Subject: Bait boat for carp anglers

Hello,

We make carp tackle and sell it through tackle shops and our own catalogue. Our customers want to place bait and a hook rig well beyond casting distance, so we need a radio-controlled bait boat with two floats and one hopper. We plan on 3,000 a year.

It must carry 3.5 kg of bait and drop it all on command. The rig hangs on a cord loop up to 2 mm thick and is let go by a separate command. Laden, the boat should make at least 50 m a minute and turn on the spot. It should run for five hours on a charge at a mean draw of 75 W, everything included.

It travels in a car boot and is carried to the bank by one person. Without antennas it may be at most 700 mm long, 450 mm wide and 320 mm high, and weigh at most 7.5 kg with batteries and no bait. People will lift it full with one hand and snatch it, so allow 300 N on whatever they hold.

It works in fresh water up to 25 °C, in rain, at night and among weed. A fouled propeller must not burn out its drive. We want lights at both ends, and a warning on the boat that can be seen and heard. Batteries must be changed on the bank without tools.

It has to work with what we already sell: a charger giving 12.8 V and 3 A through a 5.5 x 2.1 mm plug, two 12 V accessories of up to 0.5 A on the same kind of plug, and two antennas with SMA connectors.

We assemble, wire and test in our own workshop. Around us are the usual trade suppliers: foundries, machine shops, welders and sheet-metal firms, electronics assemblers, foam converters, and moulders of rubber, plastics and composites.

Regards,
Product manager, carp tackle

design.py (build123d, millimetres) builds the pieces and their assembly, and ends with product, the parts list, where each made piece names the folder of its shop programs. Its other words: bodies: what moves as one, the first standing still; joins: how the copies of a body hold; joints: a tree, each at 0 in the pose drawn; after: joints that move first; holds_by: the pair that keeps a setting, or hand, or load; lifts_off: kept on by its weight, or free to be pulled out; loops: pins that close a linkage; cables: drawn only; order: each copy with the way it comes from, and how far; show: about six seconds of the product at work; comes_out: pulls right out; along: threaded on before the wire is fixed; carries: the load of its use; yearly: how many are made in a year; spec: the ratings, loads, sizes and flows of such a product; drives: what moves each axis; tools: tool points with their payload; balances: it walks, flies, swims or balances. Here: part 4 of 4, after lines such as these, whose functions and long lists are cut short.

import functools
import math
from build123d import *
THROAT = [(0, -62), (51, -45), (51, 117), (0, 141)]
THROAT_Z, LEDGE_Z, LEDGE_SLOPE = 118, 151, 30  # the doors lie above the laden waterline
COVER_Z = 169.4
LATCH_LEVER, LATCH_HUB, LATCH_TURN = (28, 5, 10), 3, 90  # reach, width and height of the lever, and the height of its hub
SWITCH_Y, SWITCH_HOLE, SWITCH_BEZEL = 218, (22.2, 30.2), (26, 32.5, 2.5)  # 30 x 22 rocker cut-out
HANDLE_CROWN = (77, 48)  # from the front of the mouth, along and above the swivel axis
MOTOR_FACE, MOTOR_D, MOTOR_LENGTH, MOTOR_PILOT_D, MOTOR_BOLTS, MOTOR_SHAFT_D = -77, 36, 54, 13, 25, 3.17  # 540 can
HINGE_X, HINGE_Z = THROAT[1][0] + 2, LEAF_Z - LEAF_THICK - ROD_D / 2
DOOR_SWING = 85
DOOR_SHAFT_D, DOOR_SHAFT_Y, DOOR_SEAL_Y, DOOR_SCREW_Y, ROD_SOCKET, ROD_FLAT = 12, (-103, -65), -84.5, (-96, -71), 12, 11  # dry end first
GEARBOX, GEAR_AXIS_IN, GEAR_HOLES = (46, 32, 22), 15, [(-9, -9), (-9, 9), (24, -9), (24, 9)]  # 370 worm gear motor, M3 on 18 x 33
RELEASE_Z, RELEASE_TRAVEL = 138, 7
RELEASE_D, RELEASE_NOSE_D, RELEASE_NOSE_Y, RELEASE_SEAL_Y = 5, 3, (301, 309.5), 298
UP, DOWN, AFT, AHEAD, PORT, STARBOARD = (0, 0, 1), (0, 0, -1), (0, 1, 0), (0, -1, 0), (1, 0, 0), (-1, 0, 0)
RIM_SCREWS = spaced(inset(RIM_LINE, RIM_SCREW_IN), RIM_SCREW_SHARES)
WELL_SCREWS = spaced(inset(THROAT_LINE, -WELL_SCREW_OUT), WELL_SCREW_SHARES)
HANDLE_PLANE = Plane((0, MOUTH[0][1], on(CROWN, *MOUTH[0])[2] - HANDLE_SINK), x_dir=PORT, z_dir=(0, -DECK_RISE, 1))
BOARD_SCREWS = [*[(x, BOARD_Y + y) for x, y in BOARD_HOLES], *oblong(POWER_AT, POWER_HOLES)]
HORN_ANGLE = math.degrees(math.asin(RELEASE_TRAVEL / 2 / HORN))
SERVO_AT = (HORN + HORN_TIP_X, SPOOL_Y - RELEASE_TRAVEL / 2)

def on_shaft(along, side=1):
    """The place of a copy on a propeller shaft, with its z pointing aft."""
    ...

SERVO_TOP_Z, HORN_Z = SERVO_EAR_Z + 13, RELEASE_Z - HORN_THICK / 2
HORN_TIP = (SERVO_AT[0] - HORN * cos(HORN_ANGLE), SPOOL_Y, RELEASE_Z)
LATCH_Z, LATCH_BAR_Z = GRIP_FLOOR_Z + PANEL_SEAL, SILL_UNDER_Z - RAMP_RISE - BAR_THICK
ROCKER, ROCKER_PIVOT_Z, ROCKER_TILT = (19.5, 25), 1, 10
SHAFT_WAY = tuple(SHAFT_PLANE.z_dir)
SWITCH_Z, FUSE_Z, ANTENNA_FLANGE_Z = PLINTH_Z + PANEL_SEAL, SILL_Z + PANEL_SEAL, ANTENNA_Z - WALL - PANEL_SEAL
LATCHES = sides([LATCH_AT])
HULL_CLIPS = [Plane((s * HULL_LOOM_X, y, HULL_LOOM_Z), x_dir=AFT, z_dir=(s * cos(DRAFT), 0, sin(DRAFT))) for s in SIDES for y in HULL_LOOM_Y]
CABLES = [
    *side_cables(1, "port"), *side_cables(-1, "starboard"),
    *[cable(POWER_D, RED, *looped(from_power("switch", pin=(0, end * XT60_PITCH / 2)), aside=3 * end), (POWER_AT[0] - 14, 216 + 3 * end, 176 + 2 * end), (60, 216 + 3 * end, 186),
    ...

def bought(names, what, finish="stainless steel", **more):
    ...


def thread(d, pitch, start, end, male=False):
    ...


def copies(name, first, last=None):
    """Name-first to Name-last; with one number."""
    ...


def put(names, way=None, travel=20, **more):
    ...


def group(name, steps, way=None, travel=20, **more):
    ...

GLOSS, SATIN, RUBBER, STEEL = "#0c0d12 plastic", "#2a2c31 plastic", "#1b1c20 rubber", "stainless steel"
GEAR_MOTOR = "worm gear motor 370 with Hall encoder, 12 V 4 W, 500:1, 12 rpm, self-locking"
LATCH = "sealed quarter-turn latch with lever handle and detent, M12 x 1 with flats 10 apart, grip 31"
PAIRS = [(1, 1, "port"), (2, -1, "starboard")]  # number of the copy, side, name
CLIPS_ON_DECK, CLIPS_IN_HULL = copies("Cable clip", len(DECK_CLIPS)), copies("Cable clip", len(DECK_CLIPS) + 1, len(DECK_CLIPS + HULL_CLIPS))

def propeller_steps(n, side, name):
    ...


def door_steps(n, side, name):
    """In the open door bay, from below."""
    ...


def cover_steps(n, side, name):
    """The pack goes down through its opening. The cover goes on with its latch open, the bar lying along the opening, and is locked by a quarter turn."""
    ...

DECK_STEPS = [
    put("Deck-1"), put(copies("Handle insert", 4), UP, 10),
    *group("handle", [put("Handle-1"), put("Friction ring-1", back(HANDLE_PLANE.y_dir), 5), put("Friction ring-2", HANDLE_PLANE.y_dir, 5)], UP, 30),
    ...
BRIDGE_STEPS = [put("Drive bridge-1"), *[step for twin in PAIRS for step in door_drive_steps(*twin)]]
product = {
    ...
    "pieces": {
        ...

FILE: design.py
        **bought("Latch knob", LATCH, "black paint", material="zinc", grams=19, threads=[thread(4, 0.7, *[(0, 0, LATCH_BAR_Z - LATCH_Z + up) for up in (0.2, 11)])]),
        **bought("Latch seal, Fuse seal", "sealing washer 12 x 16 x 1", "black rubber", material="rubber EPDM", grams=0.15),
        **bought("Alarm grommet", "cable grommet 3 x 6 x 2.5", "black rubber", material="rubber NBR", grams=0.2),
        **bought("Socket seal", "sealing washer 8 x 10 x 1", "black rubber", material="rubber EPDM", grams=0.05),
        **bought("Antenna seal", "sealing washer 6.35 x 9 x 1", "black rubber", material="rubber EPDM", grams=0.05),
        **bought("Transducer seat", "sealing washer 10 x 22 x 1.5", "black rubber", material="rubber EPDM", grams=0.5),
        **bought("Switch gasket", "closed-cell foam gasket for a 30 x 22 rocker", "black foam", material="foam", grams=0.05),
        **bought("Cable clip", "self-adhesive cable clip 6 mm", "white plastic", material="PA6", grams=0.5),
        **bought("Shaft seal", "radial shaft seal 5 x 10 x 3 NBR", "black rubber", material="rubber NBR", grams=0.35),
        **bought("Drive motor", "brushed motor 540, 12 V 45 W, 5500 rpm", grams=135, threads=[thread(3, 0.5, (x, 0, 0), (x, 0, -6)) for x in (MOTOR_BOLTS / 2, -MOTOR_BOLTS / 2)]),
        **bought("Drive rotor", "brushed motor 540, 12 V 45 W, 5500 rpm", "copper", grams=55),
        **bought("Gear motor", GEAR_MOTOR, "zinc", grams=157, threads=[thread(3, 0.5, (*at, 0), (*at, -7)) for at in GEAR_HOLES]),
        **bought("Gear output", GEAR_MOTOR, grams=8),
        **bought("Servo", "waterproof servo 5 V, 0.4 N m", "#1d3f8f plastic", grams=37),
        **bought("Servo output", "waterproof servo 5 V, 0.4 N m", "brass", grams=3, threads=[thread(3, 0.5, (0, 0, 0), (0, 0, -7))]),
        **bought("Main switch", "rocker switch 1-pole 12 V 30 A, sealed, for a 30 x 22 cut-out", SATIN, material="PA6", grams=12),
        **bought("Switch rocker", "rocker switch 1-pole 12 V 30 A, sealed, for a 30 x 22 cut-out", "#3a3b3e plastic", material="PA6", grams=3),
        **bought("Power socket", "sealed DC socket 5.5 x 2.1, 12 V 5 A", "nickel", grams=5, threads=[thread(8, 1, (0, 0, 0), (0, 0, -9), True)]),
        **bought("Antenna socket", "SMA bulkhead socket", "gold", material="brass", grams=4, threads=[thread(6.35, 0.706, (0, 0, 0), (0, 0, 12), True)]),
        **bought("Antenna washer", "SMA lock washer", "gold", material="brass", grams=0.2),
        **bought("Antenna nut", "SMA nut 1/4-36", "gold", material="brass", grams=0.4, threads=[thread(6.35, 0.706, (0, 0, 0), (0, 0, 2))]),
        **bought("Fuse holder", "sealed panel fuse holder with 15 A fuse", "black plastic", grams=8, threads=[thread(12, 1, (0, 0, 0), (0, 0, -11), True)]),
        **bought("Headlight", "LED lamp 12 V 1 W, cool white, side-emitting", "white", grams=4),
        **bought("Tail light", "LED lamp 3 V 20 mA, blue, 5 mm dome on a 16 mm board", "blue", grams=0.8), **bought("Alarm lamp", "LED 5", "clear"),
        **bought("Buzzer", "buzzer 5 V 30 mA, 12 x 6", "black plastic", grams=1.5),
        **bought("Satellite receiver", "GPS and compass module 5 V 0.2 W", "green plastic", grams=18),
        **bought("Radio receiver", "radio receiver 2.4 GHz 5 V 0.3 W", "black plastic", grams=16),
        **bought("Sonar transmitter", "fish finder transmitter module 12 V 1.5 W", "grey plastic", grams=35),
        **bought("Transducer", "sonar transducer 115 kHz, through-hull", "black plastic", grams=45, threads=[thread(10, 1.5, (0, 0, 1), (0, 0, 14), True)]),
        **bought("Battery pack", "lithium-ion battery pack 3S6P 11.1 V 21 Ah with protection board, thermistor and carrying grip", "#1f62c4 plastic", grams=930),
        **bought("Battery plug", "XT60 plug, 2-pole", "yellow plastic", grams=4),
    },
    "bodies": {
        "boat": ["Hull-1"],
        "handle": ["Handle-1", *copies("Friction ring", 2)],
        "rocker": ["Switch rocker-1"],
        "release horn": ["Release horn-1", "Servo output-1", "Horn screw-1"],
        "release pin": ["Release pin-1", "Release seal-1"],
        **{f"{name} propeller": [
            *[f"{part}-{n}" for part in ("Propeller shaft", "Shaft clip", "Shaft hub", "Motor hub", "Coupling sleeve", "Drive rotor", "Drive nut", "Propeller insert", "Lock nut")],
            *[f"{part}-{k}" for part in ("Bearing inner ring", "Hub screw") for k in (n, n + 2)], f"Propeller {name}-1"] for n, _, name in PAIRS},
        **{f"{name} door": [*[f"{part}-{n}" for part in ("Door rod", "Door shaft", "Gear output", "Door seal")], f"Door leaf {name}-1", f"Door screw-{n}", f"Door screw-{n + 2}"] for n, _, name in PAIRS},
        **{f"{name} cover": [f"Side cover {name}-1", f"Hatch {name}-1", *copies("Hatch screw", 2 * n - 1, 2 * n), *[f"Latch {part}-{n}" for part in ("body", "seal", "nut")]] for n, _, name in PAIRS},
        **{f"{name} latch": [*[f"Latch {part}-{n}" for part in ("knob", "bar", "screw")], f"Pack pad-{n}"] for n, _, name in PAIRS},
    },
    # The set screws, the drive nuts and the screws of motors, gear motors, latches and horn go in with thread locker, which is no join here
    # Each motor's face and each bracket's foot is bedded in thermal paste.
    "joins": [
        ["Rim band-1", "Deck-1", "glue"],  # primed, and bonded all round to the top and the side of the deck's flange
        ["Rim band-1", "Hull-1", "snap"],  # its lower lip is eased over the hull's flange, and off again when the deck is lifted
        ["Main switch-1", "Deck-1", "snap"], ["Round cap-1", "Deck-1", "snap"], *[[f"Dust plug-{n}", f"Power socket-{n + 1}", "press"] for n in (1, 2)],
        ["Alarm lamp-1", "Alarm housing-1", "glue"], ["Buzzer-1", "Deck-1", "glue"], ["Release guide-1", "Hull-1", "glue"],
        ["Alarm grommet-1", "Deck-1", "snap"], *[[clip, "Deck-1", "glue"] for clip in CLIPS_ON_DECK], *[[clip, "Hull-1", "glue"] for clip in CLIPS_IN_HULL],
        *[[insert, "Deck-1", "press"] for insert in copies("Handle insert", 4)],  # knurled, and melted in
        *[join for n, _, name in PAIRS for join in [
            [f"Cover gasket-{n}", "Deck-1", "glue"], [f"Pack pad-{n}", f"Latch bar-{n}", "glue"],
            [f"Headlight lens-{n}", "Deck-1", "glue"], [f"Headlight-{n}", f"Headlight lens-{n}", "glue"], [f"Tail light-{n}", "Deck-1", "glue"],
            [f"Stern tube-{n}", "Hull-1", "glue"], [f"Cooling plug-{n}", "Hull-1", "glue"], [f"Door bush-{n}", "Hull-1", "glue"],
            *[[f"{part}-{k}", f"Stern tube-{n}", "press"] for part in ("Bearing outer ring", "Shaft seal") for k in (n, n + 2)],
            *[[f"Bearing inner ring-{k}", f"Propeller shaft-{n}", "press"] for k in (n, n + 2)],  # a light push fit, between the clip and the hub
            *[[f"Coupling sleeve-{n}", f"{hub}-{n}", "press"] for hub in ("Shaft hub", "Motor hub")],
            *[[post_, f"Motor bracket-{n}", "press"] for post_ in copies("Controller standoff", 4 * n - 3, 4 * n)],  # self-clinching
            [f"Propeller {name}-1", f"Propeller insert-{n}", "overmould"], [f"Shaft clip-{n}", f"Propeller shaft-{n}", "snap"],
            [f"Door leaf {name}-1", f"Door rod-{n}", "weld"], [f"Battery pack-{n}", "Hull-1", "rests"],  # the pad under the latch bar presses it into its seat
            [f"Battery plug-{n}", f"Battery pack-{n}", "press"],  # plugged in by hand, with both poles in the one plug
        ]],
    ],
    "joints": [
        *[joint for n, s, name in PAIRS for joint in [
            {"name": f"{name} propeller", "type": "hinge", "on": "boat", "moves": f"{name} propeller", "at": on_shaft(0, s).position, "axis": SHAFT_WAY},
            {"name": f"{name} door", "type": "hinge", "on": "boat", "moves": f"{name} door", "at": [s * HINGE_X, DOOR_SEAL_Y, HINGE_Z], "axis": [0, -s, 0], "range": [0, DOOR_SWING]},
            {"name": f"{name} cover", "type": "slide", "on": "boat", "moves": f"{name} cover", "at": [*LATCHES[n - 1], COVER_Z], "axis": UP, "range": [0, 80],
             "comes_out": True, "lifts_off": True, "after": {f"{name} latch": LATCH_TURN}},
            {"name": f"{name} latch", "type": "hinge", "on": f"{name} cover", "moves": f"{name} latch", "at": [*LATCHES[n - 1], LATCH_Z], "axis": [0, 0, -s], "range": [0, LATCH_TURN],
             "holds_by": [f"Latch knob-{n}", f"Latch body-{n}"]},
        ]],
        {"name": "release horn", "type": "hinge", "on": "boat", "moves": "release horn", "at": [*SERVO_AT, HORN_Z], "axis": UP, "range": [0, round(2 * HORN_ANGLE, 1)]},
        {"name": "release pin", "type": "slide", "on": "boat", "moves": "release pin", "at": [0, RELEASE_SEAL_Y, RELEASE_Z], "axis": AHEAD, "range": [0, RELEASE_TRAVEL]},
        {"name": "handle", "type": "hinge", "on": "boat", "moves": "handle", "at": HANDLE_PLANE.origin, "axis": HANDLE_PLANE.y_dir,
         "holds_by": ["Friction ring-1", "Front foot-1"]},
        {"name": "rocker", "type": "hinge", "on": "boat", "moves": "rocker", "at": [0, SWITCH_Y, SWITCH_Z + ROCKER_PIVOT_Z], "axis": STARBOARD,
         "range": [0, 2 * ROCKER_TILT], "holds_by": ["Switch rocker-1", "Main switch-1"]},
    ],
    "loops": [{"between": ["release pin", "release horn"], "at": HORN_TIP, "axis": UP, "type": "slot", "along": PORT}],
    "drives": [
        *[{"joint": f"{name} propeller", "by": [f"Drive motor-{n}", f"Drive rotor-{n}"], "rated": 0.05, "peak": 0.11, "speed": 5500 * 6} for n, _, name in PAIRS],
        *[{"joint": f"{name} door", "by": [f"Gear motor-{n}", f"Gear output-{n}"], "rated": 1, "peak": 1.25, "speed": 72} for n, _, name in PAIRS],
        {"joint": "release horn", "by": ["Servo-1", "Servo output-1"], "rated": 0.15, "peak": 0.4, "speed": 300},
    ],
    "tools": [{"on": f"Door leaf {name}-1", "at": [s * THROAT[1][0] / 2, (THROAT[0][1] + THROAT[3][1]) / 2, THROAT_Z], "payload_kg": 1.75} for _, s, name in PAIRS],
    "carries": [{"on": ["Door leaf port-1", "Door leaf starboard-1"], "newtons": 35}],
    "cables": CABLES,
    "order": [
        put("Hull-1"), put("Release guide-1", AFT, 15),
        put("Transducer seat-1", DOWN), put("Transducer-1", DOWN, 30), put("Transducer nut-1", UP),
        *[step for twin in PAIRS for step in propeller_steps(*twin)],
        *group("bridge", BRIDGE_STEPS, path=[[0, -22, 0], [0, 0, 100]]), put(copies("Bridge screw", 4), UP),
        *group("servo", [put("Servo mount-1"), put("Servo-1, Servo output-1", UP, 30), put(copies("Servo screw", 4), UP), put(copies("Servo nut", 4), DOWN, 8)], path=[[0, -6, 0], [0, 0, 90]]),
        put(copies("Mount screw", 2), UP),
        *group("release", [put("Release pin-1"), put("Release seal-1", AFT, 15)], AHEAD, 33), put("Release horn-1", UP), put("Horn screw-1", UP),
        put("Control board-1, Power board-1, Radio receiver-1, Sonar transmitter-1", UP), put(copies("Board screw", len(BOARD_SCREWS)), UP), put(copies("Module screw", 4), UP),
        *[put([clip], plane.z_dir, 4) for clip, plane in zip(CLIPS_IN_HULL, HULL_CLIPS)],
        put("Rim seal-1, Well seal-1", UP, 60), *group("deck", DECK_STEPS, UP, 120),
        put(copies("Rim screw", len(RIM_SCREWS)), DOWN), put(copies("Well screw", len(WELL_SCREWS)), DOWN),
        *[step for twin in PAIRS for step in door_steps(*twin)],
        put("Rim band-1", UP, 100), *[step for twin in PAIRS for step in cover_steps(*twin)],
    ],
    "show": [
        {"light": True, "seconds": 0.4},
        {"move": {"port propeller": -1440, "starboard propeller": 1440, "handle": -60}, "seconds": 1.4, "steady": True},
        {"move": {"port door": DOOR_SWING, "starboard door": DOOR_SWING}, "seconds": 1.2},
        {"move": {"release horn": round(2 * HORN_ANGLE, 1)}, "seconds": 0.5},
        {"move": {"port door": 0, "starboard door": 0, "release horn": 0}, "seconds": 1.2},
        {"move": {"port propeller": -720, "starboard propeller": 2160}, "seconds": 0.7, "steady": True},
        {"move": {"port propeller": -1440, "starboard propeller": 2880, "handle": 0}, "seconds": 0.9, "steady": True},
    ],
    "spec": {
        "size": [600, 398, None],
        "grams": 6900,
        "volts": 11.1, "watts": 75, "run_hours": 5,
        "loads": [{"on": "Handle-1", "newtons": 300, "way": UP, "at": HANDLE_PLANE.from_local_coords((0, *HANDLE_CROWN))}],
    },
}
